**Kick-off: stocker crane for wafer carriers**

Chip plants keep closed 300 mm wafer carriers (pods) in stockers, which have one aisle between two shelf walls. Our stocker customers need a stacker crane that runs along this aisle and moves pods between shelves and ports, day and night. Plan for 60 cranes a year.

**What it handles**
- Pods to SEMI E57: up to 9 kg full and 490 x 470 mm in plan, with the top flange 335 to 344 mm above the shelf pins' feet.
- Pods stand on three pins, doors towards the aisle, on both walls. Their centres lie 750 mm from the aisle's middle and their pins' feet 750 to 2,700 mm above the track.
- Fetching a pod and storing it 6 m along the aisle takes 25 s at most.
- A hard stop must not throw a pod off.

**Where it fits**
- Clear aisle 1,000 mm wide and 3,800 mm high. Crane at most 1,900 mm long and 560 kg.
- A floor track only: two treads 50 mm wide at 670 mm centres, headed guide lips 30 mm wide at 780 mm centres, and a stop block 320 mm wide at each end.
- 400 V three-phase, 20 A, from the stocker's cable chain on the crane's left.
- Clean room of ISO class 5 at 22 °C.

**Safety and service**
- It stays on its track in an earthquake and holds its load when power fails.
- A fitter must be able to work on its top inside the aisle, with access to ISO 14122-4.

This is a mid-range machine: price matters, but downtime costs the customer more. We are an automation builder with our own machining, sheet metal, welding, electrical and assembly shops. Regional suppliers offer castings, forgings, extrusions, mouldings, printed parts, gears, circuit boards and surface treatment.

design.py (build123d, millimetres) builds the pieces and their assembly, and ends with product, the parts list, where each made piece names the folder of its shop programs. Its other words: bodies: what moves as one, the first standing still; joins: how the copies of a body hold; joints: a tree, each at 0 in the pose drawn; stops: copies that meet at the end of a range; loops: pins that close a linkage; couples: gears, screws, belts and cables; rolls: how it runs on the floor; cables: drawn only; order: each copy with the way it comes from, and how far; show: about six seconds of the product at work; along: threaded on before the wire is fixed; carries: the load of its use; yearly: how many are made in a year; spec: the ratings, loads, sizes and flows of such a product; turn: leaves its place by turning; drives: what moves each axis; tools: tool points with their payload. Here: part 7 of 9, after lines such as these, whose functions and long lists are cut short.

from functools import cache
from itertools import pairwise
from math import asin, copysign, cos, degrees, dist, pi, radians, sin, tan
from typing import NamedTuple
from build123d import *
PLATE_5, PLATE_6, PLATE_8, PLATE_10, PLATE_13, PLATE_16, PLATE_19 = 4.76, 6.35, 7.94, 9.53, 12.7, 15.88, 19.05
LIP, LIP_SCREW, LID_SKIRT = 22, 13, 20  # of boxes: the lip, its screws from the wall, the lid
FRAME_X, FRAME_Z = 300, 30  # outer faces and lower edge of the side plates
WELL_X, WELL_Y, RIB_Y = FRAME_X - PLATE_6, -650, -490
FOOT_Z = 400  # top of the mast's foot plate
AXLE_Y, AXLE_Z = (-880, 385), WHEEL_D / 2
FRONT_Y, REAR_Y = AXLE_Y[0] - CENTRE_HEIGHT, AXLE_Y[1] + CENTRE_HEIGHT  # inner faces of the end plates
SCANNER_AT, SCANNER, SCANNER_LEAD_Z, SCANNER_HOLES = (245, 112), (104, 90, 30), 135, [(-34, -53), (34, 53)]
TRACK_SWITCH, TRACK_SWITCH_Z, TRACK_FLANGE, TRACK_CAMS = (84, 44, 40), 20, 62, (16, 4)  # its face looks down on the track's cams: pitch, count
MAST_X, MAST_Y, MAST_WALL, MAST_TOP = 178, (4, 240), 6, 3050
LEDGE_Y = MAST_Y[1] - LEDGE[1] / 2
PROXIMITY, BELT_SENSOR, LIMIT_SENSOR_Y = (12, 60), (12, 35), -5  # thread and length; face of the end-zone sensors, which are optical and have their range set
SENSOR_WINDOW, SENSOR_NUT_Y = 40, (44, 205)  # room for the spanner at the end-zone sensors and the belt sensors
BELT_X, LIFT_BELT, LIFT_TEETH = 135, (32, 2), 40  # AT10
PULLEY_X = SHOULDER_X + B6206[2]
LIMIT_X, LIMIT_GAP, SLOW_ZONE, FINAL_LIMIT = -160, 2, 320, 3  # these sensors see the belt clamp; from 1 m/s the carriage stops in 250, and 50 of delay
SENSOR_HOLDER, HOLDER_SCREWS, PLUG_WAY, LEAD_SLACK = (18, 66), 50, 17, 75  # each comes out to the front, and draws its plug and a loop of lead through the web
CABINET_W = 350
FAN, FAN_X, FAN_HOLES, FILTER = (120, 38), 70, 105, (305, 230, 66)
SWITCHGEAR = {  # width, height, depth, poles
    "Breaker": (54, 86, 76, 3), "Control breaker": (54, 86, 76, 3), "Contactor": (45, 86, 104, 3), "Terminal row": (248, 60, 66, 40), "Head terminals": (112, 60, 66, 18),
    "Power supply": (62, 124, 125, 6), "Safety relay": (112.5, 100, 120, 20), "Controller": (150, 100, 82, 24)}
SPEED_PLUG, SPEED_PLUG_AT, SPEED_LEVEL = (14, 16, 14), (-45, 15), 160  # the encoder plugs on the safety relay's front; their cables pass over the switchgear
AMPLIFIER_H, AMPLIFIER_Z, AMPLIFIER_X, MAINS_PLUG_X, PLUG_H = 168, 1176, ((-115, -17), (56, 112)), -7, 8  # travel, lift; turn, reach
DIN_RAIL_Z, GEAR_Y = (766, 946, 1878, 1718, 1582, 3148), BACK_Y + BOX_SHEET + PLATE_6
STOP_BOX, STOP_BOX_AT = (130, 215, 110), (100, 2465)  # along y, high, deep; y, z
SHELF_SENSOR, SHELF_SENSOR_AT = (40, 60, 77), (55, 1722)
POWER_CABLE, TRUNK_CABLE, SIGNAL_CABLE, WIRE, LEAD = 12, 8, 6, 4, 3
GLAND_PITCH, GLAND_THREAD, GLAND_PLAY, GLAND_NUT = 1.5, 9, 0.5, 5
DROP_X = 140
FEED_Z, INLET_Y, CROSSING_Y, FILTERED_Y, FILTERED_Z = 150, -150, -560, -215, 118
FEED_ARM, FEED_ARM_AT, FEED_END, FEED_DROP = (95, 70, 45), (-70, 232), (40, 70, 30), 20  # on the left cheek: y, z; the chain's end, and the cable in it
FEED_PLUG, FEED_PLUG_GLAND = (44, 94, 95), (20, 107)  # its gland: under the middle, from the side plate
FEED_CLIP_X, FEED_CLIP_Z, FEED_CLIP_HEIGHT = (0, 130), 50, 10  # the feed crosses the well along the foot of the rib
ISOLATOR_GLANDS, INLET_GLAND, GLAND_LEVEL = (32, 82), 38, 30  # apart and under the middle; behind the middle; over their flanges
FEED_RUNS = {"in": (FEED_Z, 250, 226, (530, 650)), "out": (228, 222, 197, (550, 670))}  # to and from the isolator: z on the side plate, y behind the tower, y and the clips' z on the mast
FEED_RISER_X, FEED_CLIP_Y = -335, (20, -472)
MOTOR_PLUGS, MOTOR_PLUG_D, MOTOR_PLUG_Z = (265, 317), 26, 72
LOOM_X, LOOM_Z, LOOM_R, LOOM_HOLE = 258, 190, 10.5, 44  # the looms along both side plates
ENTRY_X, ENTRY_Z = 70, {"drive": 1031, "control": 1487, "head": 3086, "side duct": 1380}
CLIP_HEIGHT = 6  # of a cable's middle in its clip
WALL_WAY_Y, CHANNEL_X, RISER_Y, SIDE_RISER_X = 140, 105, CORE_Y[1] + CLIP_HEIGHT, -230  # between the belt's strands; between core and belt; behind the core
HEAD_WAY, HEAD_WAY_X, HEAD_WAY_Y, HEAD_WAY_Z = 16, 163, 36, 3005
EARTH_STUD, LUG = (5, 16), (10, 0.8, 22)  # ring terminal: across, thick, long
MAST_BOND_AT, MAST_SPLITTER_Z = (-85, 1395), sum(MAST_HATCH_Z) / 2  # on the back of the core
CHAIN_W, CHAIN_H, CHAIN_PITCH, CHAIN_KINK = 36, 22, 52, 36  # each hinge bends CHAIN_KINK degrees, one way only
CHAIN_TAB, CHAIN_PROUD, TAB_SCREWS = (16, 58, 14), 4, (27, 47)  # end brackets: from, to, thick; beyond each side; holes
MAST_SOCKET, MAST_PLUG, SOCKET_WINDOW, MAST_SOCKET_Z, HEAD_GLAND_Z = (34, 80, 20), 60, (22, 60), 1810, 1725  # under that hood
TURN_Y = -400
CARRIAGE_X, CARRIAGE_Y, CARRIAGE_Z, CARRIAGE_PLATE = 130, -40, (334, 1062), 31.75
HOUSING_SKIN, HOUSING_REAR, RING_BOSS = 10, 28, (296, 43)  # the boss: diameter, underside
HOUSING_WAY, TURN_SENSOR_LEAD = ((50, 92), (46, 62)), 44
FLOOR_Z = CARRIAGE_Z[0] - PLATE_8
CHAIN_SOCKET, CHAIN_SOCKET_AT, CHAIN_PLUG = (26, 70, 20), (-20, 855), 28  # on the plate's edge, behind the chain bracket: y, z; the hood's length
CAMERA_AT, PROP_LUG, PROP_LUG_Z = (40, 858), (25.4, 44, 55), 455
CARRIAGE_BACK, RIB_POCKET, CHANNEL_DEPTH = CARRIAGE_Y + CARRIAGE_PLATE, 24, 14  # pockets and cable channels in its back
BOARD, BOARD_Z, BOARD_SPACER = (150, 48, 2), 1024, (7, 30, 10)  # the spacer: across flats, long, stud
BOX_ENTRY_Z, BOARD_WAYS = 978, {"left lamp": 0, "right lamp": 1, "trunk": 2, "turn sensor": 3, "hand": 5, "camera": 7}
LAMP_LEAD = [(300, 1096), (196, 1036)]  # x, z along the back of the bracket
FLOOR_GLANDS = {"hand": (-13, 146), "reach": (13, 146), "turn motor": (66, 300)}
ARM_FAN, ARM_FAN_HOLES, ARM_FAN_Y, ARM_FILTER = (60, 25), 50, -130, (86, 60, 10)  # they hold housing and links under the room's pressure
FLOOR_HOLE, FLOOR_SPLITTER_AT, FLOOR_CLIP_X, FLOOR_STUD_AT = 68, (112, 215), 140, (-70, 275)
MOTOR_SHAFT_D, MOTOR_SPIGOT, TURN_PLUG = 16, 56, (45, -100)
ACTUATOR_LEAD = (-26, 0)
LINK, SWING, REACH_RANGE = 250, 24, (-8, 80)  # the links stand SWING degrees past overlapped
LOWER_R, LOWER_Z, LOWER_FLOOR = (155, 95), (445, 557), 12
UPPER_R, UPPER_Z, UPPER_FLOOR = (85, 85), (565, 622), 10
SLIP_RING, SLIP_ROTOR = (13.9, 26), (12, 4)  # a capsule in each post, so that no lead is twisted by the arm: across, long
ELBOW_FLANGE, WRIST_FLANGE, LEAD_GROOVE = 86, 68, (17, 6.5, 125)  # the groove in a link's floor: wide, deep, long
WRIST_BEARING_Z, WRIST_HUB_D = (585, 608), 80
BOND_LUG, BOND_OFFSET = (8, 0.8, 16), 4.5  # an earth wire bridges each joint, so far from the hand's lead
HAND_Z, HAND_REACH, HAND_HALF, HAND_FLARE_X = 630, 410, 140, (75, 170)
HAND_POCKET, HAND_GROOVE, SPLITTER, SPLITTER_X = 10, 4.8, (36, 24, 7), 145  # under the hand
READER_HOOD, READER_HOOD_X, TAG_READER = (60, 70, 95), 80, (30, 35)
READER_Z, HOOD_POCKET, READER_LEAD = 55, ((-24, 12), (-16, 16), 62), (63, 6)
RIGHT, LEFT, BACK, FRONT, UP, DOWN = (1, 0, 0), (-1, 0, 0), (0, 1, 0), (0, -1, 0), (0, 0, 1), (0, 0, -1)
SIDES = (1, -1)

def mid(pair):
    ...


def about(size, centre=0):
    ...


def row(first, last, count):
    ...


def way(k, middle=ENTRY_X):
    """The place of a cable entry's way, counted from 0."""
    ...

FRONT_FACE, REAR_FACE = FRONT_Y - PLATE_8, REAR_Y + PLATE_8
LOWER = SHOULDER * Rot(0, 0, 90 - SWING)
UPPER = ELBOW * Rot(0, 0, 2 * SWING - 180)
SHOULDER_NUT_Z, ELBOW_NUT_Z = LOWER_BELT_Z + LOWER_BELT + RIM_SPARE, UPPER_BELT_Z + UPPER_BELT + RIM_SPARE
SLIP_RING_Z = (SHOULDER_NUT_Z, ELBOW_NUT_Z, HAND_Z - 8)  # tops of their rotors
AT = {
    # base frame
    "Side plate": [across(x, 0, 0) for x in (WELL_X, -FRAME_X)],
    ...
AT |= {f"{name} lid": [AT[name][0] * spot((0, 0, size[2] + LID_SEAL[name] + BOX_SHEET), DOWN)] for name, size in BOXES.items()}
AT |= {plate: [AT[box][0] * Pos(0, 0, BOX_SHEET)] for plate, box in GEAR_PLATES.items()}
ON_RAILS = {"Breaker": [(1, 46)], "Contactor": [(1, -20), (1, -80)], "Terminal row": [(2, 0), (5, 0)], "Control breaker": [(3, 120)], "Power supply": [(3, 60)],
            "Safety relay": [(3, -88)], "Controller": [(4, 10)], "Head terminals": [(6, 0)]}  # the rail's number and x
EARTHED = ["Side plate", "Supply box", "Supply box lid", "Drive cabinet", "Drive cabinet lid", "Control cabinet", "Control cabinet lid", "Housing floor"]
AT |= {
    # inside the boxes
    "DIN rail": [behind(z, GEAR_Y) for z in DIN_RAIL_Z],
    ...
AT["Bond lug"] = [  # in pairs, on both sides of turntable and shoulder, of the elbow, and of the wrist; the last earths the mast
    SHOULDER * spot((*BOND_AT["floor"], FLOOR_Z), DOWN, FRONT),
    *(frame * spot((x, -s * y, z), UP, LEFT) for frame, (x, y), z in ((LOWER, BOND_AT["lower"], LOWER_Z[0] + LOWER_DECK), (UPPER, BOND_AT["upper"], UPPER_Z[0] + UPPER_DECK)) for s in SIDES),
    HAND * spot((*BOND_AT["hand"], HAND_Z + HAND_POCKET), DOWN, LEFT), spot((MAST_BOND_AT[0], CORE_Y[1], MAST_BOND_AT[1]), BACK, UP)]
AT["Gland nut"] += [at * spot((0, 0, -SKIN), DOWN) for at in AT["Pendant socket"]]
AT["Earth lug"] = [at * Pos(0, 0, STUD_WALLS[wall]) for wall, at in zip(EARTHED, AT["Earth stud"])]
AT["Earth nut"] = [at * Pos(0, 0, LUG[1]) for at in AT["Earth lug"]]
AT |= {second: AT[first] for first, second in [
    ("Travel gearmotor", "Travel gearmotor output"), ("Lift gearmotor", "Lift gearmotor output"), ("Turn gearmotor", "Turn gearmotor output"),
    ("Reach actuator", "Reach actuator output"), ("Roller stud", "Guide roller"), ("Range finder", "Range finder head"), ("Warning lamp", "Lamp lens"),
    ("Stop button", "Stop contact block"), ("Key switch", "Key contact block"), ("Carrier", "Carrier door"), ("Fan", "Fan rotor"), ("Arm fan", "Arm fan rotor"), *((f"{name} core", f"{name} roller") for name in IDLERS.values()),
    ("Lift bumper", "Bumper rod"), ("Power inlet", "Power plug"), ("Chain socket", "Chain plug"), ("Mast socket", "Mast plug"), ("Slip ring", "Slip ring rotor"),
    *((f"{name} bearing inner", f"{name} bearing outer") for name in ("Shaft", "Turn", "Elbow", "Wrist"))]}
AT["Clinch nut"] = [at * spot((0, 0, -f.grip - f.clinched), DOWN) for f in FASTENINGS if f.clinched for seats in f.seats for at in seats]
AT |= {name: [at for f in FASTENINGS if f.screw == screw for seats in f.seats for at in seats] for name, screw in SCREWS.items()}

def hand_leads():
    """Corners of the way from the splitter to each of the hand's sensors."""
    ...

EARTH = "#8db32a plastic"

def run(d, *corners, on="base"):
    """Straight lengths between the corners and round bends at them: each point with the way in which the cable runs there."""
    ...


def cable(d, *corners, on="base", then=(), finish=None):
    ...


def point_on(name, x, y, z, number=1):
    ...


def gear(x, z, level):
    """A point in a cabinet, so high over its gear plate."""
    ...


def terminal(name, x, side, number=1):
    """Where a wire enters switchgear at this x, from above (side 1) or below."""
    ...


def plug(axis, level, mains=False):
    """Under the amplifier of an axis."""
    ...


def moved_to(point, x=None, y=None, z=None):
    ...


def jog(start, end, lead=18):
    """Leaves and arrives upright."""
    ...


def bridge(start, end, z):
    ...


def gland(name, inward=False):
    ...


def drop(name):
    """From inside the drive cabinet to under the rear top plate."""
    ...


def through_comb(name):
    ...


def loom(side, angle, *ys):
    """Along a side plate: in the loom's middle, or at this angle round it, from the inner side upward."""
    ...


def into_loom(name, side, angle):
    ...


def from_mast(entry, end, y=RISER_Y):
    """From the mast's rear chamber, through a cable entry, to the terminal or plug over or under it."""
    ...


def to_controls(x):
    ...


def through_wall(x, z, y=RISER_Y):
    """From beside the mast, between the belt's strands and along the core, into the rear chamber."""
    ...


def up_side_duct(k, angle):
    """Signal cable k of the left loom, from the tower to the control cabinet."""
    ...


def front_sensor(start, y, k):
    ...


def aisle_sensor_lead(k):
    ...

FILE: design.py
def track_switch_lead():
    start, end = point_on("Track switch", 0, TRACK_SWITCH[1], TRACK_SWITCH[2] / 2), point_on("Sensor splitter", SPLITTER[0] / 2, 0, SPLITTER[2] / 2, 2)
    return cable(WIRE, start, moved_to(start, z=SCANNER_AT[1]), moved_to(end, x=end.X - 40), end)


def in_chain(name, across=0, outward=0):
    """Through the anchor, the middle of each link and the far end."""
    links = [("base" if name == "Head" else f"chain link {k}", at * Pos(CHAIN_PITCH / 2, 0, 0)) for k, at in enumerate(AT[f"{name} chain link"], 1)]
    spots = [("base", AT[f"{name} chain anchor"][0] * Pos(-CHAIN_PITCH / 2, 0, 0)), *links, ("base" if name == "Head" else "carriage", AT[f"{name} chain end"][0] * Pos(CHAIN_PITCH / 2, 0, 0))]
    return [run(0, *((at * Pos(x, outward, CHAIN_W / 2 + across)).position for x in (0, 1)), on=body)[0] for body, at in spots]


def chain_mouth(name, across=0, outward=0):
    return point_on(name, CHAIN_TAB[1] * (-1 if name.endswith("anchor") else 1), outward, CHAIN_W / 2 + across)


def to_mast_socket(k, y):
    return through_wall(MAST_X, way(k, MAST_SOCKET_Z), y)[::-1]


def to_isolator(name):
    """Along the left side plate, up behind the tower and along the mast's wall."""
    z, behind_tower, y, _ = FEED_RUNS[name]
    plate, wall = (-x - FEED_CLIP_HEIGHT for x in (FRAME_X, MAST_X))
    end = point_on("Isolator", about(ISOLATOR_GLANDS[0])[name == "out"], -ISOLATOR_GLANDS[1], GLAND_LEVEL)
    return [(plate, FEED_CLIP_Y[0] + 40, z), (FEED_RISER_X, WALL_WAY_Y, z), *((FEED_RISER_X, behind_tower, up) for up in (z, FOOT_Z + 25)),
            (wall, y, FOOT_Z + 75), (wall, y, end.Z - 135), end - Vector(0, 0, 35), end]


def from_lug(piece):
    return [point_on("Earth lug", LUG[2] + x, 0, WIRE - LUG[1], EARTHED.index(piece) + 1) for x in (0, 20)]


def earth_wire(piece, *corners):
    return cable(WIRE, *from_lug(piece), *corners, finish=EARTH)


def poles(name, side, number=1):
    width, *_, count = SWITCHGEAR[name]
    return [terminal(name, x, side, number) for x in row(*about(width - width / count, AT[name][number - 1].position.X), count)]


def to_row(start, side, number=1, x=None):
    return jog(start, terminal("Terminal row", start.X if x is None else x, side, number))


def speed_cable(axis, side, out, into):
    """From the encoder tap under an amplifier, by these ways of the two cabinets' entries, to the safety relay's upper (side 1) or lower plug."""
    tap, low, high, y = plug(axis, 135, mains=True), ENTRY_Z["drive"], ENTRY_Z["control"], RISER_Y + 20
    end = point_on("Safety relay", SPEED_PLUG_AT[0], side * SPEED_PLUG_AT[1], SWITCHGEAR["Safety relay"][2] + SPEED_PLUG[2])
    down = [tap - Vector(0, 0, 15), gear(tap.X + 20, low, SPEED_LEVEL)] if side > 0 else [moved_to(tap, z=low)]
    return cable(SIGNAL_CABLE, tap, *down, moved_to(down[-1], x=way(out)), *jog(Vector(way(out), y, low), Vector(way(into), y, high), 80),
                 *(gear(way(into), z, SPEED_LEVEL) for z in (high, end.Z)), gear(end.X, end.Z, SPEED_LEVEL), end)


def relay_top_cable():
    """From the safety relay's upper terminals, down beside it to the terminal row."""
    top = poles("Safety relay", 1)[6]
    beside = moved_to(top, x=LIP - 5 - CABINET_W / 2, z=DIN_RAIL_Z[3])
    return cable(TRUNK_CABLE, *bridge(top, beside, DIN_RAIL_Z[2] + 85)[:3], *to_row(beside, 1, 2, x=poles("Terminal row", 1, 2)[0].X))


def fan_cable(k):
    (foot, _), (_, top) = ends = gland(f"fan {k} foot"), gland(f"fan {k} top", inward=True)
    return cable(SIGNAL_CABLE, moved_to(foot, z=terminal("Controller", foot.X, 1).Z), foot, *jog(ends[0][1], ends[1][0]), top, moved_to(top, z=AT["Fan"][0].position.Z - FAN[0] / 2))


def behind_plate(d, *corners):
    """Along corners (x, z) in the carriage plate's channel: leads lie on its floor, the lamps' cables in clips, and the trunks over them."""
    level = {WIRE: 2.2, SIGNAL_CABLE: CLIP_HEIGHT, TRUNK_CABLE: 9.3}[d]
    return [Vector(x, CARRIAGE_BACK - CHANNEL_DEPTH + level, z) for x, z in corners]


def from_board(name, d, z, *corners):
    """From a terminal of the carriage's board, through the box's entry, up to this height in the channel, and on."""
    x, level = way(BOARD_WAYS[name], 0), point_on("Carriage board", 0, 0, BOARD[2] + d / 2 + 2).Y
    return [(x, level, BOARD_Z - BOARD[1] / 2 + 3), (x, level, BOX_ENTRY_Z), *behind_plate(d, (x, BOX_ENTRY_Z), (x, z), *corners)]


def into_housing(d, x, y, up=0):
    """From the foot of the channel, through plate and housing wall, to so far from the turntable's axis."""
    z = CARRIAGE_Z[0] + mid(HOUSING_WAY[1]) + up
    return [*behind_plate(d, (x, z)), Vector(x, TURN_Y + y, z)]


def through_floor(name):
    """Over the belt, and down beside the bearing's boss."""
    top, foot = gland(name, inward=True)
    return [moved_to(top, y=top.Y + 28, z=CARRIAGE_Z[0] + mid(HOUSING_WAY[1])), moved_to(top, z=CARRIAGE_Z[0] + RING_BOSS[1] - 8), foot]


def floor_splitter(end, y):
    """Out of the splitter in the drive housing, to the rear (end 1) or to the front."""
    return [point_on("Sensor splitter", end * (SPLITTER[0] / 2 + x), y, SPLITTER[2] / 2, 3) for x in (0, 16)]


def chain_cable(d, across, z, outward=0, finish=None):
    """From the plug on the mast, through the chain, and behind the chain bracket to the plug on the carriage plate's edge."""
    entry, mouth, hood = *(chain_mouth(f"Lift chain {end}", across, outward) for end in ("anchor", "end")), CARRIAGE_X + CHAIN_SOCKET[2] + CHAIN_PLUG
    start = moved_to(entry, y=WALL_WAY_Y + outward, z=MAST_SOCKET_Z - MAST_SOCKET[1] / 2)
    return cable(d, *jog(start, entry), finish=finish,
                 then=in_chain("Lift", across, outward) + run(d, mouth, moved_to(mouth, z=z), *behind_plate(TRUNK_CABLE, (hood + 17, z), (hood, z)), on="carriage"))


def from_chain_socket(x, z):
    return behind_plate(TRUNK_CABLE, (CARRIAGE_X, z), (x, z))


def turn_loop(start, end, z):
    """Hangs in the motor cover from a point of the floor down to this height, and rises to a point of the turntable."""
    chord = moved_to(end - start, z=0)
    spots = [("carriage", moved_to(start, z=z + chord.length / 2), DOWN), ("carriage", moved_to(start + chord / 2, z=z), chord), ("turntable", moved_to(end, z=z + chord.length / 2), UP), ("turntable", end, UP)]
    return [run(0, at, at + Vector(heading), on=body)[0] for body, at, heading in spots]


def under_slip_ring(k):
    return SLIP_RING_Z[k - 1] - SLIP_RING[1]


def along_link(frame, start, top, floor, end):
    """From one slip ring, over its post's pulley, down between the belt's strands, and through the groove to the next."""
    low, down = floor - LEAD_GROOVE[1] + WIRE / 2, LINK - LEAD_GROOVE[2]
    return [(frame * Pos(x, 0, z)).position for x, z in ((0, start), (0, top), (down, top), (down, low), (LINK, low), (LINK, end))]


def from_bond(number):
    return [point_on("Bond lug", BOND_LUG[2] + x, 0, LEAD - BOND_LUG[1], number) for x in (0, 20)]


def bond_into_post(number, frame, floor, end):
    """From a lug on a link's deck, down into the groove, and up the next post."""
    lug, low = from_bond(number), floor - LEAD_GROOVE[1] + LEAD / 2
    turn = (frame.inverse() * Pos(lug[1])).position.X
    return [*lug, *((frame * Pos(x, BOND_OFFSET, z)).position for x, z in ((turn - 12, lug[1].Z + 10), (turn - 2, low), (LINK, low), (LINK, end)))]


def bond_out_of_post(number, frame, start, top):
    """Over the pulley, and down to a lug on the link's deck."""
    lug = from_bond(number)
    return [*((frame * Pos(0, -BOND_OFFSET, z)).position for z in (start, top)), moved_to(lug[1], z=top), *lug[::-1]]


def under_hand(*corners):
    return [point_on("Hand", x, y, HAND_POCKET - SPLITTER[2] / 2) for x, y in corners]


def lamp_cable(k, name):
    s, z = SIDES[k - 1], LAMP_LEAD[1][1]
    return cable(SIGNAL_CABLE, *from_board(name, SIGNAL_CABLE, z, (s * (CARRIAGE_X + 12), z)), *((s * x, CARRIAGE_Y + 6, z) for x, z in LAMP_LEAD[::-1]),
                 *(point_on("Warning lamp", 0, 0, z, k) for z in (-24, 0)), on="carriage")


def from_limit(k):
    """With a loop that hangs between the web and the belt's rear strand."""
    start = point_on("Limit sensor", 0, 0, -PROXIMITY[1], k)
    plug_end, channel, riser = map(Vector, through_wall(LIMIT_X, start.Z))
    return start, *bridge(plug_end, channel, start.Z - LEAD_SLACK), riser


def lower_limit_lead(k, x, z):
    return cable(WIRE, *from_limit(k), (x, RISER_Y, z), (-SPLITTER[0] / 2, RISER_Y, z))


def upper_limit_lead(k, number, y):
    """Up through the head plate, beside the belt sensor."""
    x, level, end = SENSOR_WINDOW / 2 - 5 - BELT_X, y - 26, terminal("Head terminals", way(number, 0), -1)
    return cable(WIRE, *from_limit(k), (x, y, HEAD_WAY_Z), (x, y, ENTRY_Z["head"]), (-PULLEY_X, level, ENTRY_Z["head"]), *from_mast("head", end, level))


def belt_sensor_lead(k, number):
    start, end = point_on("Belt sensor", 0, 0, -BELT_SENSOR[1], k), terminal("Head terminals", way(number, 0), -1)
    corner = start + Vector(0, 13, 45)
    return cable(WIRE, start, moved_to(corner, z=start.Z), corner, (end.X + SIDES[k - 1] * 30, RISER_Y - 10, corner.Z), *from_mast("head", end, RISER_Y - 10))


TRAVEL_PLUGS = [point_on("Travel gearmotor", MOTOR_PLUGS[0], MOTOR_PLUG_D / 2, MOTOR_PLUG_Z - 7), point_on("Travel gearmotor", MOTOR_PLUGS[1], 0, MOTOR_PLUG_Z)]
LIFT_PLUGS = [point_on("Lift gearmotor", x, 0, MOTOR_PLUG_Z) for x in MOTOR_PLUGS]
CROSS_Z, AMPLIFIER_TOP = mid(DIN_RAIL_Z), AMPLIFIER_Z + AMPLIFIER_H / 2 + PLUG_H
HEAD_MOUTHS = chain_mouth("Head chain anchor"), chain_mouth("Head chain end")
FEED_MOUTH, PLUG_MOUTH = point_on("Feed chain end", 0, FEED_END[1] / 2, -FEED_DROP), point_on("Power plug", 0, *FEED_PLUG_GLAND)
LOW_STOP_TOP = point_on("Stop contact block", 0, -20, -25, 2)

# Supplies
#   400 V three-phase, 20 A, and earth: the stocker's cable chain, towed by the feed arm, W0 to the power inlet. Isolator, line filter, breaker, two contactors in series, terminal row, amplifiers.
#     The crane draws 5.8 A at 4 kVA. The breaker of 10 A guards the branches of 1.5 square, which bear 13 A, and the small amplifiers.
#   24 V, 10 A: the power supply, fed ahead of the contactors through the control breaker of 2 A; fused terminals in the control cabinet share it out.
# Loads: drive or input, cable
#   Travel motor 1.5 kW and its brake: first large amplifier, W10; encoder W11. Lift motor 1.5 kW and its brake: second large amplifier, W12; encoder W13.
#   Brake resistor: the lift amplifier's chopper, W14, shared by the DC link W15. Its thermal switch lies in the ready loop of W27, and so opens both contactors.
#   Turn motor 200 W and its brake: first small amplifier, W40. Reach actuator 250 W: second small amplifier, W41. Carriage, 24 V 2 A and bus: W42.
#   Two stop buttons and pendant sockets: safety relay, W24 and W25. Door interlock of the stocker: safety relay, W26. Contactor coils W23 and torque-off W27: safety relay.
#   Key switch, on cores of its own in W25: its two contacts lie in the torque-off channels of the lift amplifier alone, which run on in W23 and W27.
#     With the door open the axes only creep, while a pendant's enabling switch is held; the socket over the platforms does not free the lift.
#     The safety relay then trips above 0.1 m/s of travel or lift, and by W27 selects the safely limited speed of both small amplifiers.
#   Speed of travel W28 and of lift W29: the motors' SIL 2 encoders to the safety relay's speed monitor, which needs neither controller nor range finder.
#   Track switch W30, lower limit sensors W34, upper limit sensors W39 and W35: safety relay, which trips at a final limit or if the speed does not fall in a slow-down zone.
#     It watches the whole ramp down. A crane still at 2 m/s is tripped 0.3 m into the cam of 3 m, runs 0.2 m until the brake bites, and stops in the 2.5 m that are left.
#   Two aisle sensors W30, range finder W31, data link W32, shelf sensor W33, lower end zone W34, head box W35, upper end zone W36: inputs of the controller.
#   The controller frees travel and turn only while both the reach actuator's absolute encoder and the fold sensor in the hand, on a core of its own in W46 and W42, show the arm folded.
#   Fans, 24 V 1 A each: 2 A outputs of the controller, W37.
#   Belt sensors, which see the steel cords of a taut lift belt: W38 to the head box, and through W35 to the safety relay.
#   Earth: a core in each motor cable, W51 to the mast, and W47 to the carriage, so that no fault current passes the guide blocks.
#     W48 to W50 carry it on to both links and the hand, past the bearings; the carrier's static charge drains the same way.
#   Carriage board, fed by W42: warning lamps 0.2 A each W43, camera W44, turn home sensor and arm fan 0.25 A on one splitter W45, three seating sensors and the tag reader W46.
#   Two slot sensors, also on W46: they check that a place is empty before the arm enters it, and teach each place by scanning its shelf's edges.
CABLES = [
    # W0: the end of the stocker's chain cable, 4 x 2.5 with two screened pairs for the door contacts
    cable(POWER_CABLE, FEED_MOUTH, moved_to(FEED_MOUTH, y=INLET_Y), moved_to(PLUG_MOUTH, x=FEED_MOUTH.X), PLUG_MOUTH),
    # W1, W2, W3: 4 x 2.5, inlet to isolator, to line filter, to breaker
    cable(POWER_CABLE, *(point_on("Power inlet", INLET_GLAND + x, 0, GLAND_LEVEL) for x in (0, 25)), (-FRAME_X - FEED_CLIP_HEIGHT, FEED_CLIP_Y[0] - 40, FEED_Z), *to_isolator("in")),
    cable(POWER_CABLE, *to_isolator("out")[::-1], (-FRAME_X - FEED_CLIP_HEIGHT, FEED_CLIP_Y[1] - 30, FEED_RUNS["out"][0]), (-FRAME_X - 65, CROSSING_Y, FEED_Z),
          (-100, CROSSING_Y, FEED_Z), *((x, RIB_Y - PLATE_6 - FEED_CLIP_HEIGHT, FEED_CLIP_Z) for x in (-45, 170)), (232, CROSSING_Y, FEED_Z),
          *gland("feed", inward=True), (FRAME_X + 62, CROSSING_Y, FEED_Z), *(point_on("Line filter", 5, y, 60) for y in (110, 90))),
    cable(POWER_CABLE, *(point_on("Line filter", 5, y, 60) for y in (-90, -145)), *gland("filtered"), (LOOM_X - 38, FILTERED_Y, FILTERED_Z),
          *loom(1, None, -100), *into_loom("supply", 1, None)[::-1], *(poles("Breaker", -1)[1] - Vector(0, 0, z) for z in (26, 0))),
    # W4: single cores of 2.5, breaker to terminal row, through both contactors and back
    *[cable(WIRE, *to_row(pole, -1)) for pole in poles("Breaker", 1) + poles("Contactor", 1) + poles("Contactor", 1, 2)],
    *[cable(WIRE, *bridge(a, b, a.Z - 16 - 8 * k)) for k, (a, b) in enumerate(zip(poles("Contactor", -1), poles("Contactor", -1, 2)[::-1]))],
    # W5: 4 x 1.5, terminal row to each amplifier
    *[cable(TRUNK_CABLE, *to_row(plug(axis, 36, mains=True), 1, x=x)) for axis, x in (("travel", None), ("lift", None), ("turn", way(3) - 1), ("reach", way(5)))],
    # W6, W7, W8: 4 x 1.5, to the control cabinet, the control breaker and the power supply
    cable(TRUNK_CABLE, *from_mast("drive", terminal("Terminal row", way(0), 1))[::-1], *to_controls(way(0))),
    cable(TRUNK_CABLE, *to_row(poles("Control breaker", -1)[1], 1, 2)),
    cable(TRUNK_CABLE, *bridge(poles("Control breaker", 1)[1], poles("Power supply", 1)[1], DIN_RAIL_Z[2] + 92)),
    # W10, W11: screened 4 x 1.5 with a brake pair, and the encoder's pairs, to the travel motor
    cable(POWER_CABLE, plug("travel", 100), *into_loom("travel motor", -1, None), *loom(-1, None, RIB_Y - 60), (-LOOM_X, TRAVEL_PLUGS[0].Y, LOOM_Z - 16), moved_to(TRAVEL_PLUGS[0], z=LOOM_Z - 16), TRAVEL_PLUGS[0]),
    cable(SIGNAL_CABLE, plug("travel", 135), *into_loom("travel encoder", -1, 270), *loom(-1, 270, RIB_Y - 30), (-110, RIB_Y - 30, LOOM_Z - LOOM_R), (-110, RIB_Y - 30, AXLE_Z), moved_to(TRAVEL_PLUGS[1], x=-110), TRAVEL_PLUGS[1]),
    # W12, W13: the same to the lift motor
    cable(POWER_CABLE, plug("lift", 100), moved_to(plug("lift", 100), z=CROSS_Z + 20), gear(DROP_X, CROSS_Z + 20, 100), *drop("lift motor"),
          drop("lift motor")[-1] - Vector(0, 0, 10), moved_to(LIFT_PLUGS[0], x=DROP_X), LIFT_PLUGS[0]),
    cable(SIGNAL_CABLE, plug("lift", 135), moved_to(plug("lift", 135), z=CROSS_Z), gear(DROP_X, CROSS_Z, 75), through_comb("lift encoder"), *drop("lift encoder"),
          moved_to(drop("lift encoder")[-1], z=140), moved_to(LIFT_PLUGS[1], x=DROP_X, z=140), moved_to(LIFT_PLUGS[1], x=DROP_X), LIFT_PLUGS[1]),
    # W14, W15: 3 x 1.5 to the brake resistor, with a pair for its thermal switch; the DC link
    cable(TRUNK_CABLE, plug("lift", 75), moved_to(plug("lift", 75), z=CROSS_Z), gear(DROP_X, CROSS_Z, 60), through_comb("resistor"), *into_loom("resistor", 1, 90), *loom(1, 90, -100),
          (LOOM_X - 12, FILTERED_Y, LOOM_Z), *gland("resistor", inward=True), *(point_on("Brake resistor", -3, y, 36) for y in (-145, -90))),
    cable(TRUNK_CABLE, *bridge(*(gear(x, AMPLIFIER_TOP, 55) for x in AMPLIFIER_X[0]), AMPLIFIER_TOP + 30)),
    # W20: 24 V and 0 V to the terminal row. W21: from there to controller and safety relay, with their inputs and outputs
    *[cable(WIRE, *jog(pole, gear(x, DIN_RAIL_Z[3] + 56, 60), 10)[:3], *to_row(gear(x, DIN_RAIL_Z[3], 60), 1, 2), finish="#24466a plastic") for pole, x in zip(poles("Power supply", -1)[4:], (94, 104))],
    *[cable(TRUNK_CABLE, *to_row(pole, 1, 2)) for pole in poles("Controller", -1)[2::6] + poles("Safety relay", -1)[6:13:3]], relay_top_cable(),
    # W22: 24 V and bus to the amplifiers, and from one to the next
    cable(SIGNAL_CABLE, *to_controls(way(5))[::-1], *from_mast("drive", gear(way(5), ENTRY_Z["drive"] + 26, 115)), *(plug("reach", 115, mains=True) - Vector(0, 0, z) for z in (8, 0))),
    *[cable(SIGNAL_CABLE, *bridge(gear(a + 6, AMPLIFIER_TOP, 100), gear(b - 6, AMPLIFIER_TOP, 100), AMPLIFIER_TOP + 25)) for a, b in pairwise(sum(AMPLIFIER_X, ()))],
    # W23: the safety relay's outputs to the drive cabinet, and on to each contactor's coil and mirror contact
    cable(SIGNAL_CABLE, *from_mast("drive", terminal("Terminal row", way(1), 1))[::-1], *to_controls(way(1))),
    *[cable(WIRE, *to_row(terminal("Contactor", x + 7.5, 1, k), -1), finish="#24466a plastic") for k, (_, x) in enumerate(ON_RAILS["Contactor"], 1)],
    # W27: two torque-off channels, two more for the lift by way of its key switch, the creep selection and the loop through the ready contacts, to the first amplifier and from one to the next
    cable(WIRE, *to_row(plug("travel", 60, mains=True), 1, x=AMPLIFIER_X[0][0] + 5), finish="#24466a plastic"),
    *[cable(WIRE, *bridge(gear(a + 6, AMPLIFIER_TOP, 78), gear(b - 6, AMPLIFIER_TOP, 78), AMPLIFIER_TOP + 18), finish="#24466a plastic") for a, b in pairwise(sum(AMPLIFIER_X, ()))],
    # W28, W29: screened pairs with the sine and cosine tracks of the travel and lift encoders, tapped ahead of the amplifiers' electronics
    speed_cable("travel", 1, 6, 7), speed_cable("lift", -1, 2, 3),
    # W24, W25, W26: two channels to each stop button, through its pendant socket, and to the four door-contact poles of the inlet
    cable(SIGNAL_CABLE, point_on("Stop contact block", 0, 20, -25), moved_to(gland("stop")[0], x=AT["Stop button"][0].position.X), *through_wall(-MAST_X, gland("stop")[0].Z)[1:],
          (-way(4), RISER_Y, STOP_BOX_AT[1] - 100), *to_controls(-way(4))),
    cable(SIGNAL_CABLE, *jog(point_on("Pendant socket", 0, 0, -GLAND_THREAD), point_on("Stop contact block", 0, 0, -48), 49)[:2], point_on("Stop contact block", 0, 0, -66), point_on("Stop contact block", 0, 0, -48)),
    cable(SIGNAL_CABLE, LOW_STOP_TOP, moved_to(LOW_STOP_TOP, z=way(7, ENTRY_Z["side duct"])), *through_wall(LOW_STOP_TOP.X, way(7, ENTRY_Z["side duct"])), *to_controls(-way(7))),
    cable(SIGNAL_CABLE, *(point_on("Pendant socket", 0, 0, z, 2) for z in (-GLAND_THREAD, -35)), point_on("Stop contact block", 0, 20, -35, 2)),
    cable(SIGNAL_CABLE, point_on("Key contact block", 9, -20, -42), point_on("Stop contact block", 9, 20, -42, 2)),  # W25 runs on to the key switch
    cable(SIGNAL_CABLE, (-FRAME_X - 12, INLET_Y - 22, LOOM_Z - 22), *(Vector(x, INLET_Y - 90, LOOM_Z - 22) for x in (-FRAME_X - 12, 15 - LOOM_X)), *loom(-1, -45, -110), *up_side_duct(0, -45)),
    # W30 to W34
    *map(aisle_sensor_lead, (1, 2)), track_switch_lead(), front_sensor(point_on("Sensor splitter", 0, 0, SPLITTER[2], 2), FRONT_Y + 60, 1),
    front_sensor(Vector(SCANNER_AT[0], FRONT_FACE, SCANNER_LEAD_Z), FRONT_Y + 45, 2),
    front_sensor(point_on("Data link", 0, 0, 0), FRONT_Y + 30, 3),
    cable(SIGNAL_CABLE, (SIDE_RISER_X, SHELF_SENSOR_AT[0] + SHELF_SENSOR[0] / 2, SHELF_SENSOR_AT[1]), (SIDE_RISER_X, WALL_WAY_Y, SHELF_SENSOR_AT[1]),
          *through_wall(SIDE_RISER_X, way(6, ENTRY_Z["side duct"])), *to_controls(-way(6))),
    cable(SIGNAL_CABLE, *(moved_to(AT["Proximity sensor"][2].position, y=y) for y in (PROXIMITY[1] - 5, RISER_Y)), (0, RISER_Y, MAST_SPLITTER_Z - SPLITTER[1] / 2)),
    lower_limit_lead(1, -CHANNEL_X, MAST_SPLITTER_Z - 7), lower_limit_lead(2, -ENTRY_X, MAST_SPLITTER_Z + 7),
    cable(SIGNAL_CABLE, *((x, RISER_Y, MAST_SPLITTER_Z) for x in (SPLITTER[0] / 2, way(2))), *to_controls(way(2))),
    # W35: 8 x 0.25 through the head chain. W36
    cable(SIGNAL_CABLE, *to_controls(way(6))[::-1], *through_wall(gland("head chain")[1].X + 26, HEAD_GLAND_Z)[::-1], HEAD_MOUTHS[0] + Vector(0, 0, 25), HEAD_MOUTHS[0],
          then=in_chain("Head") + run(SIGNAL_CABLE, HEAD_MOUTHS[1], *(moved_to(HEAD_MOUTHS[1], x, z=HEAD_WAY_Z - 2) for x in (None, HEAD_WAY_X - 1)), (HEAD_WAY_X, HEAD_WAY_Y, MAST_TOP - 10),
                                      (HEAD_WAY_X, HEAD_WAY_Y, ENTRY_Z["head"]), (HEAD_WAY_X, RISER_Y, ENTRY_Z["head"]), *from_mast("head", terminal("Head terminals", way(7, 0), -1)))),
    cable(WIRE, *(point_on("Proximity sensor", 0, 0, -PROXIMITY[1] - z, 4) for z in (0, 18)), (0, PROXIMITY[1] + 13, ENTRY_Z["head"]), *from_mast("head", terminal("Head terminals", way(3, 0), -1))),
    # W37, W38, W39
    *map(fan_cable, (1, 2)), belt_sensor_lead(1, 5), belt_sensor_lead(2, 1), upper_limit_lead(3, 0, LEDGE_Y + 3), upper_limit_lead(4, 2, LEDGE_Y - 5),
    # W40, W41: screened hybrid cables: fixed to the mast's socket, and of chain grade from plug to plug. From the carriage's socket on W41 is a robot cable for 360 degrees a metre, of which the turn takes 240
    cable(TRUNK_CABLE, *from_mast("drive", plug("turn", 80))[::-1], (way(3), RISER_Y, ENTRY_Z["control"] + 50), (way(2), RISER_Y + 10, way(3, MAST_SOCKET_Z)), *to_mast_socket(3, RISER_Y + 10)),
    chain_cable(TRUNK_CABLE, 0, 842),
    cable(TRUNK_CABLE, *from_chain_socket(66, 842), *into_housing(TRUNK_CABLE, *FLOOR_GLANDS["turn motor"]),
          *(moved_to(gland("turn motor")[0], x, z=FLOOR_Z + TURN_PLUG[1]) for x in (None, 0)), point_on("Turn gearmotor", 0, *TURN_PLUG), on="carriage"),
    cable(TRUNK_CABLE, *from_mast("drive", plug("reach", 80), RISER_Y + 10)[::-1], (way(7), RISER_Y + 10, ENTRY_Z["control"] + 50), *to_mast_socket(2, RISER_Y + 10)),
    chain_cable(TRUNK_CABLE, -9, 830),
    cable(TRUNK_CABLE, *from_chain_socket(78, 830), *into_housing(TRUNK_CABLE, 78, 275), *through_floor("reach"), on="carriage",
          then=turn_loop(gland("reach")[0], point_on("Reach actuator", *ACTUATOR_LEAD, 0), 190)),
    # W42: 24 V, bus and the fold signal to the carriage's board
    cable(TRUNK_CABLE, *to_controls(way(4))[::-1], (way(4), RISER_Y + 20, ENTRY_Z["control"] + 120), *to_mast_socket(4, RISER_Y + 20)),
    chain_cable(TRUNK_CABLE, 9, 858),
    cable(TRUNK_CABLE, *from_board("trunk", TRUNK_CABLE, 1028, (120, 1028), (120, 885), (CARRIAGE_X, 875)), on="carriage"),
    # W43, W44, W45
    lamp_cable(1, "right lamp"), lamp_cable(2, "left lamp"),
    cable(WIRE, *from_board("camera", WIRE, 1003, (103, 1003), (103, CAMERA_AT[1]), CAMERA_AT), point_on("Camera", 0, 0, 0), on="carriage"),
    cable(WIRE, *from_board("turn sensor", WIRE, 1013, (113, 1013), (113, 836), (87, 836)), *into_housing(WIRE, 87, 290), *floor_splitter(1, 0)[::-1], on="carriage"),
    cable(WIRE, *floor_splitter(-1, 6), moved_to(point_on("Turn sensor", TURN_SENSOR_LEAD, 0, 0), z=floor_splitter(-1, 6)[0].Z + 12), point_on("Turn sensor", TURN_SENSOR_LEAD, 0, 0), on="carriage"),
    cable(SIGNAL_CABLE, *floor_splitter(-1, -6), *(point_on("Housing floor", x, y, PLATE_8 + CLIP_HEIGHT) for x, y in ((FLOOR_CLIP_X, 160), (FLOOR_CLIP_X, -60), (70, ARM_FAN_Y), (ARM_FAN[0] / 2, ARM_FAN_Y))), on="carriage"),
    # W46: 10 x 0.08, for torsion as far as the shoulder; then from slip ring to slip ring, and by the hand's splitter to its sensors and the tag reader
    cable(WIRE, *from_board("hand", WIRE, 1008, (108, 1008), (108, 848), (56, 848)), *into_housing(WIRE, 56, 310), *through_floor("hand"), on="carriage",
          then=turn_loop(gland("hand")[0], Vector(0, TURN_Y, under_slip_ring(1)), 215)),
    cable(WIRE, *along_link(LOWER, SLIP_RING_Z[0], SHOULDER_NUT_Z + 25, LOWER_Z[0] + LOWER_FLOOR, under_slip_ring(2)), on="lower link"),
    cable(WIRE, *along_link(UPPER, SLIP_RING_Z[1], UPPER_Z[1] - 2.5, UPPER_Z[0] + UPPER_FLOOR, under_slip_ring(3)), on="upper link"),
    cable(WIRE, AT["Slip ring"][2].position, *under_hand((0, 0), (SPLITTER_X - SPLITTER[0] / 2, 0)), on="hand"),
    *[cable(LEAD, *under_hand(*corners), on="hand") for corners in hand_leads()],
    cable(LEAD, *under_hand((SPLITTER_X - SPLITTER[0] / 2, READER_LEAD[1]), READER_LEAD), point_on("Hand", *READER_LEAD, PLATE_19 + READER_Z), point_on("Tag reader", READER_LEAD[1], 0, -TAG_READER[1]), on="hand"),
    # Earth bonds, 4 square: frame, supply box, cabinets and their lids
    earth_wire("Side plate", (-FRAME_X - 14, INLET_Y - 45, FEED_Z - 35), point_on("Power inlet", -22, 35, 14)),
    earth_wire("Supply box", *(point_on("Line filter", -18, y, 15) for y in (110, 90))),
    earth_wire("Supply box lid", *(point_on("Line filter", -18, y, 30) for y in (110, 90))),
    *[earth_wire(f"{name} cabinet", *(terminal("Terminal row", -120, -1, k) - Vector(0, 0, z) for z in (14, 0))) for k, name in enumerate(("Drive", "Control"), 1)],
    *[earth_wire(f"{name} cabinet lid", *(terminal("Terminal row", -112, -1, k) - Vector(0, 0, z) for z in (24, 0))) for k, name in enumerate(("Drive", "Control"), 1)],
    # W47: the carriage's earth, a chain core of 4 square, from the drive cabinet's earth terminals to the stud on the housing floor
    cable(WIRE, *from_mast("drive", terminal("Terminal row", way(4), 1))[::-1], (way(4.5), RISER_Y, ENTRY_Z["drive"] + 100),
          (way(4.5), RISER_Y, ENTRY_Z["control"] + 120), (way(4), RISER_Y, way(5, MAST_SOCKET_Z)), *to_mast_socket(5, RISER_Y), finish=EARTH),
    chain_cable(WIRE, 4.5, 850, 5.5, EARTH),
    cable(WIRE, *from_chain_socket(57, 850), *into_housing(TRUNK_CABLE, 57, FLOOR_STUD_AT[1], -5), *from_lug("Housing floor")[::-1], on="carriage", finish=EARTH),
    # W48, W49, W50: fine-stranded earth wires of 1.5 square, to and from two ways of each slip ring; the lugs sit on masked metal
    cable(LEAD, *from_bond(1), moved_to(from_bond(1)[1], z=FLOOR_Z - 20), on="carriage", finish=EARTH,
          then=turn_loop(from_bond(1)[1], Vector(BOND_OFFSET, TURN_Y, under_slip_ring(1)), 240)),
    cable(LEAD, *bond_out_of_post(2, LOWER, SLIP_RING_Z[0], SHOULDER_NUT_Z + 25), on="lower link", finish=EARTH),
    cable(LEAD, *bond_into_post(3, LOWER, LOWER_Z[0] + LOWER_FLOOR, under_slip_ring(2)), on="lower link", finish=EARTH),
    cable(LEAD, *bond_out_of_post(4, UPPER, SLIP_RING_Z[1], UPPER_Z[1] - 2.5), on="upper link", finish=EARTH),
    cable(LEAD, *bond_into_post(5, UPPER, UPPER_Z[0] + UPPER_FLOOR, under_slip_ring(3)), on="upper link", finish=EARTH),
    cable(LEAD, point_on("Hand", 0, -BOND_OFFSET, SLIP_RING_Z[2] - HAND_Z), *under_hand((0, -BOND_OFFSET), (WRIST_HUB_D / 2 + 10, -BOND_OFFSET)), *from_bond(6)[::-1], on="hand", finish=EARTH),
    # W51: the mast's earth, 2.5 square
    cable(LEAD, *from_bond(7), *to_controls(-way(5)), finish=EARTH),
]

# ======================================================================== product

STEEL, SHAFT_STEEL, STAINLESS = "mild steel S235", "steel C45", "stainless steel 304"
SHEET, ALLOY, EXTRUDED = "aluminium 5052-H32", "aluminium 6061-T6", "aluminium 6063-T6"
GREY, YELLOW, BLUE, ANODISED = "#d8d8da paint", "#f0da72 paint", "#3673b0 paint", "aluminium"
BLACK, PALE, SLATE = "black plastic", "#d0d2d4 plastic", "#4c586c plastic"

FRAME = "Side plate, Rear plate, Well rib, Cross tube, Mast bulkhead, Rear bulkhead, Tower front, Tower cheek, Deck, Front top plate, Rear top plate, Tow lug, Stay pad, Sill tube"


def made(names, material, finish):
    return {name: {"folder": name.lower().replace(" ", "_").replace("-", "_"), "material": material, "finish": finish} for name in names.split(", ")}


def thread(d, pitch, zs, male=True):
    return {"male": male, "d": d, "pitch": pitch, "from": [0, 0, zs[0]], "to": [0, 0, zs[1]]}


def post(name, *nuts):
    """A hollow post with a fine thread under each of its locknuts: their size and place."""
    heights = [(AT[name][0].inverse() * at).position.Z for _, at in nuts]
    return {name: made(name, STAINLESS, "stainless steel")[name] | {"threads": [thread(size[0], 1.5, (z - 2, z + size[2] + 1)) for (size, _), z in zip(nuts, heights)]}}


def sensor_plate(name, material, ys, *numbers):
    """A plate that is tapped for these proximity sensors, between two places along the aisle."""
    own, sensors = AT[name][0].inverse(), [AT["Proximity sensor"][k - 1].position for k in numbers]
    ends = [{end: (own * Pos(at.X, y, at.Z)).position for end, y in zip(("from", "to"), ys)} for at in sensors]
    return {name: made(name, material, GREY)[name] | {"threads": [{"male": False, "d": PROXIMITY[0], "pitch": 1, **end} for end in ends]}}
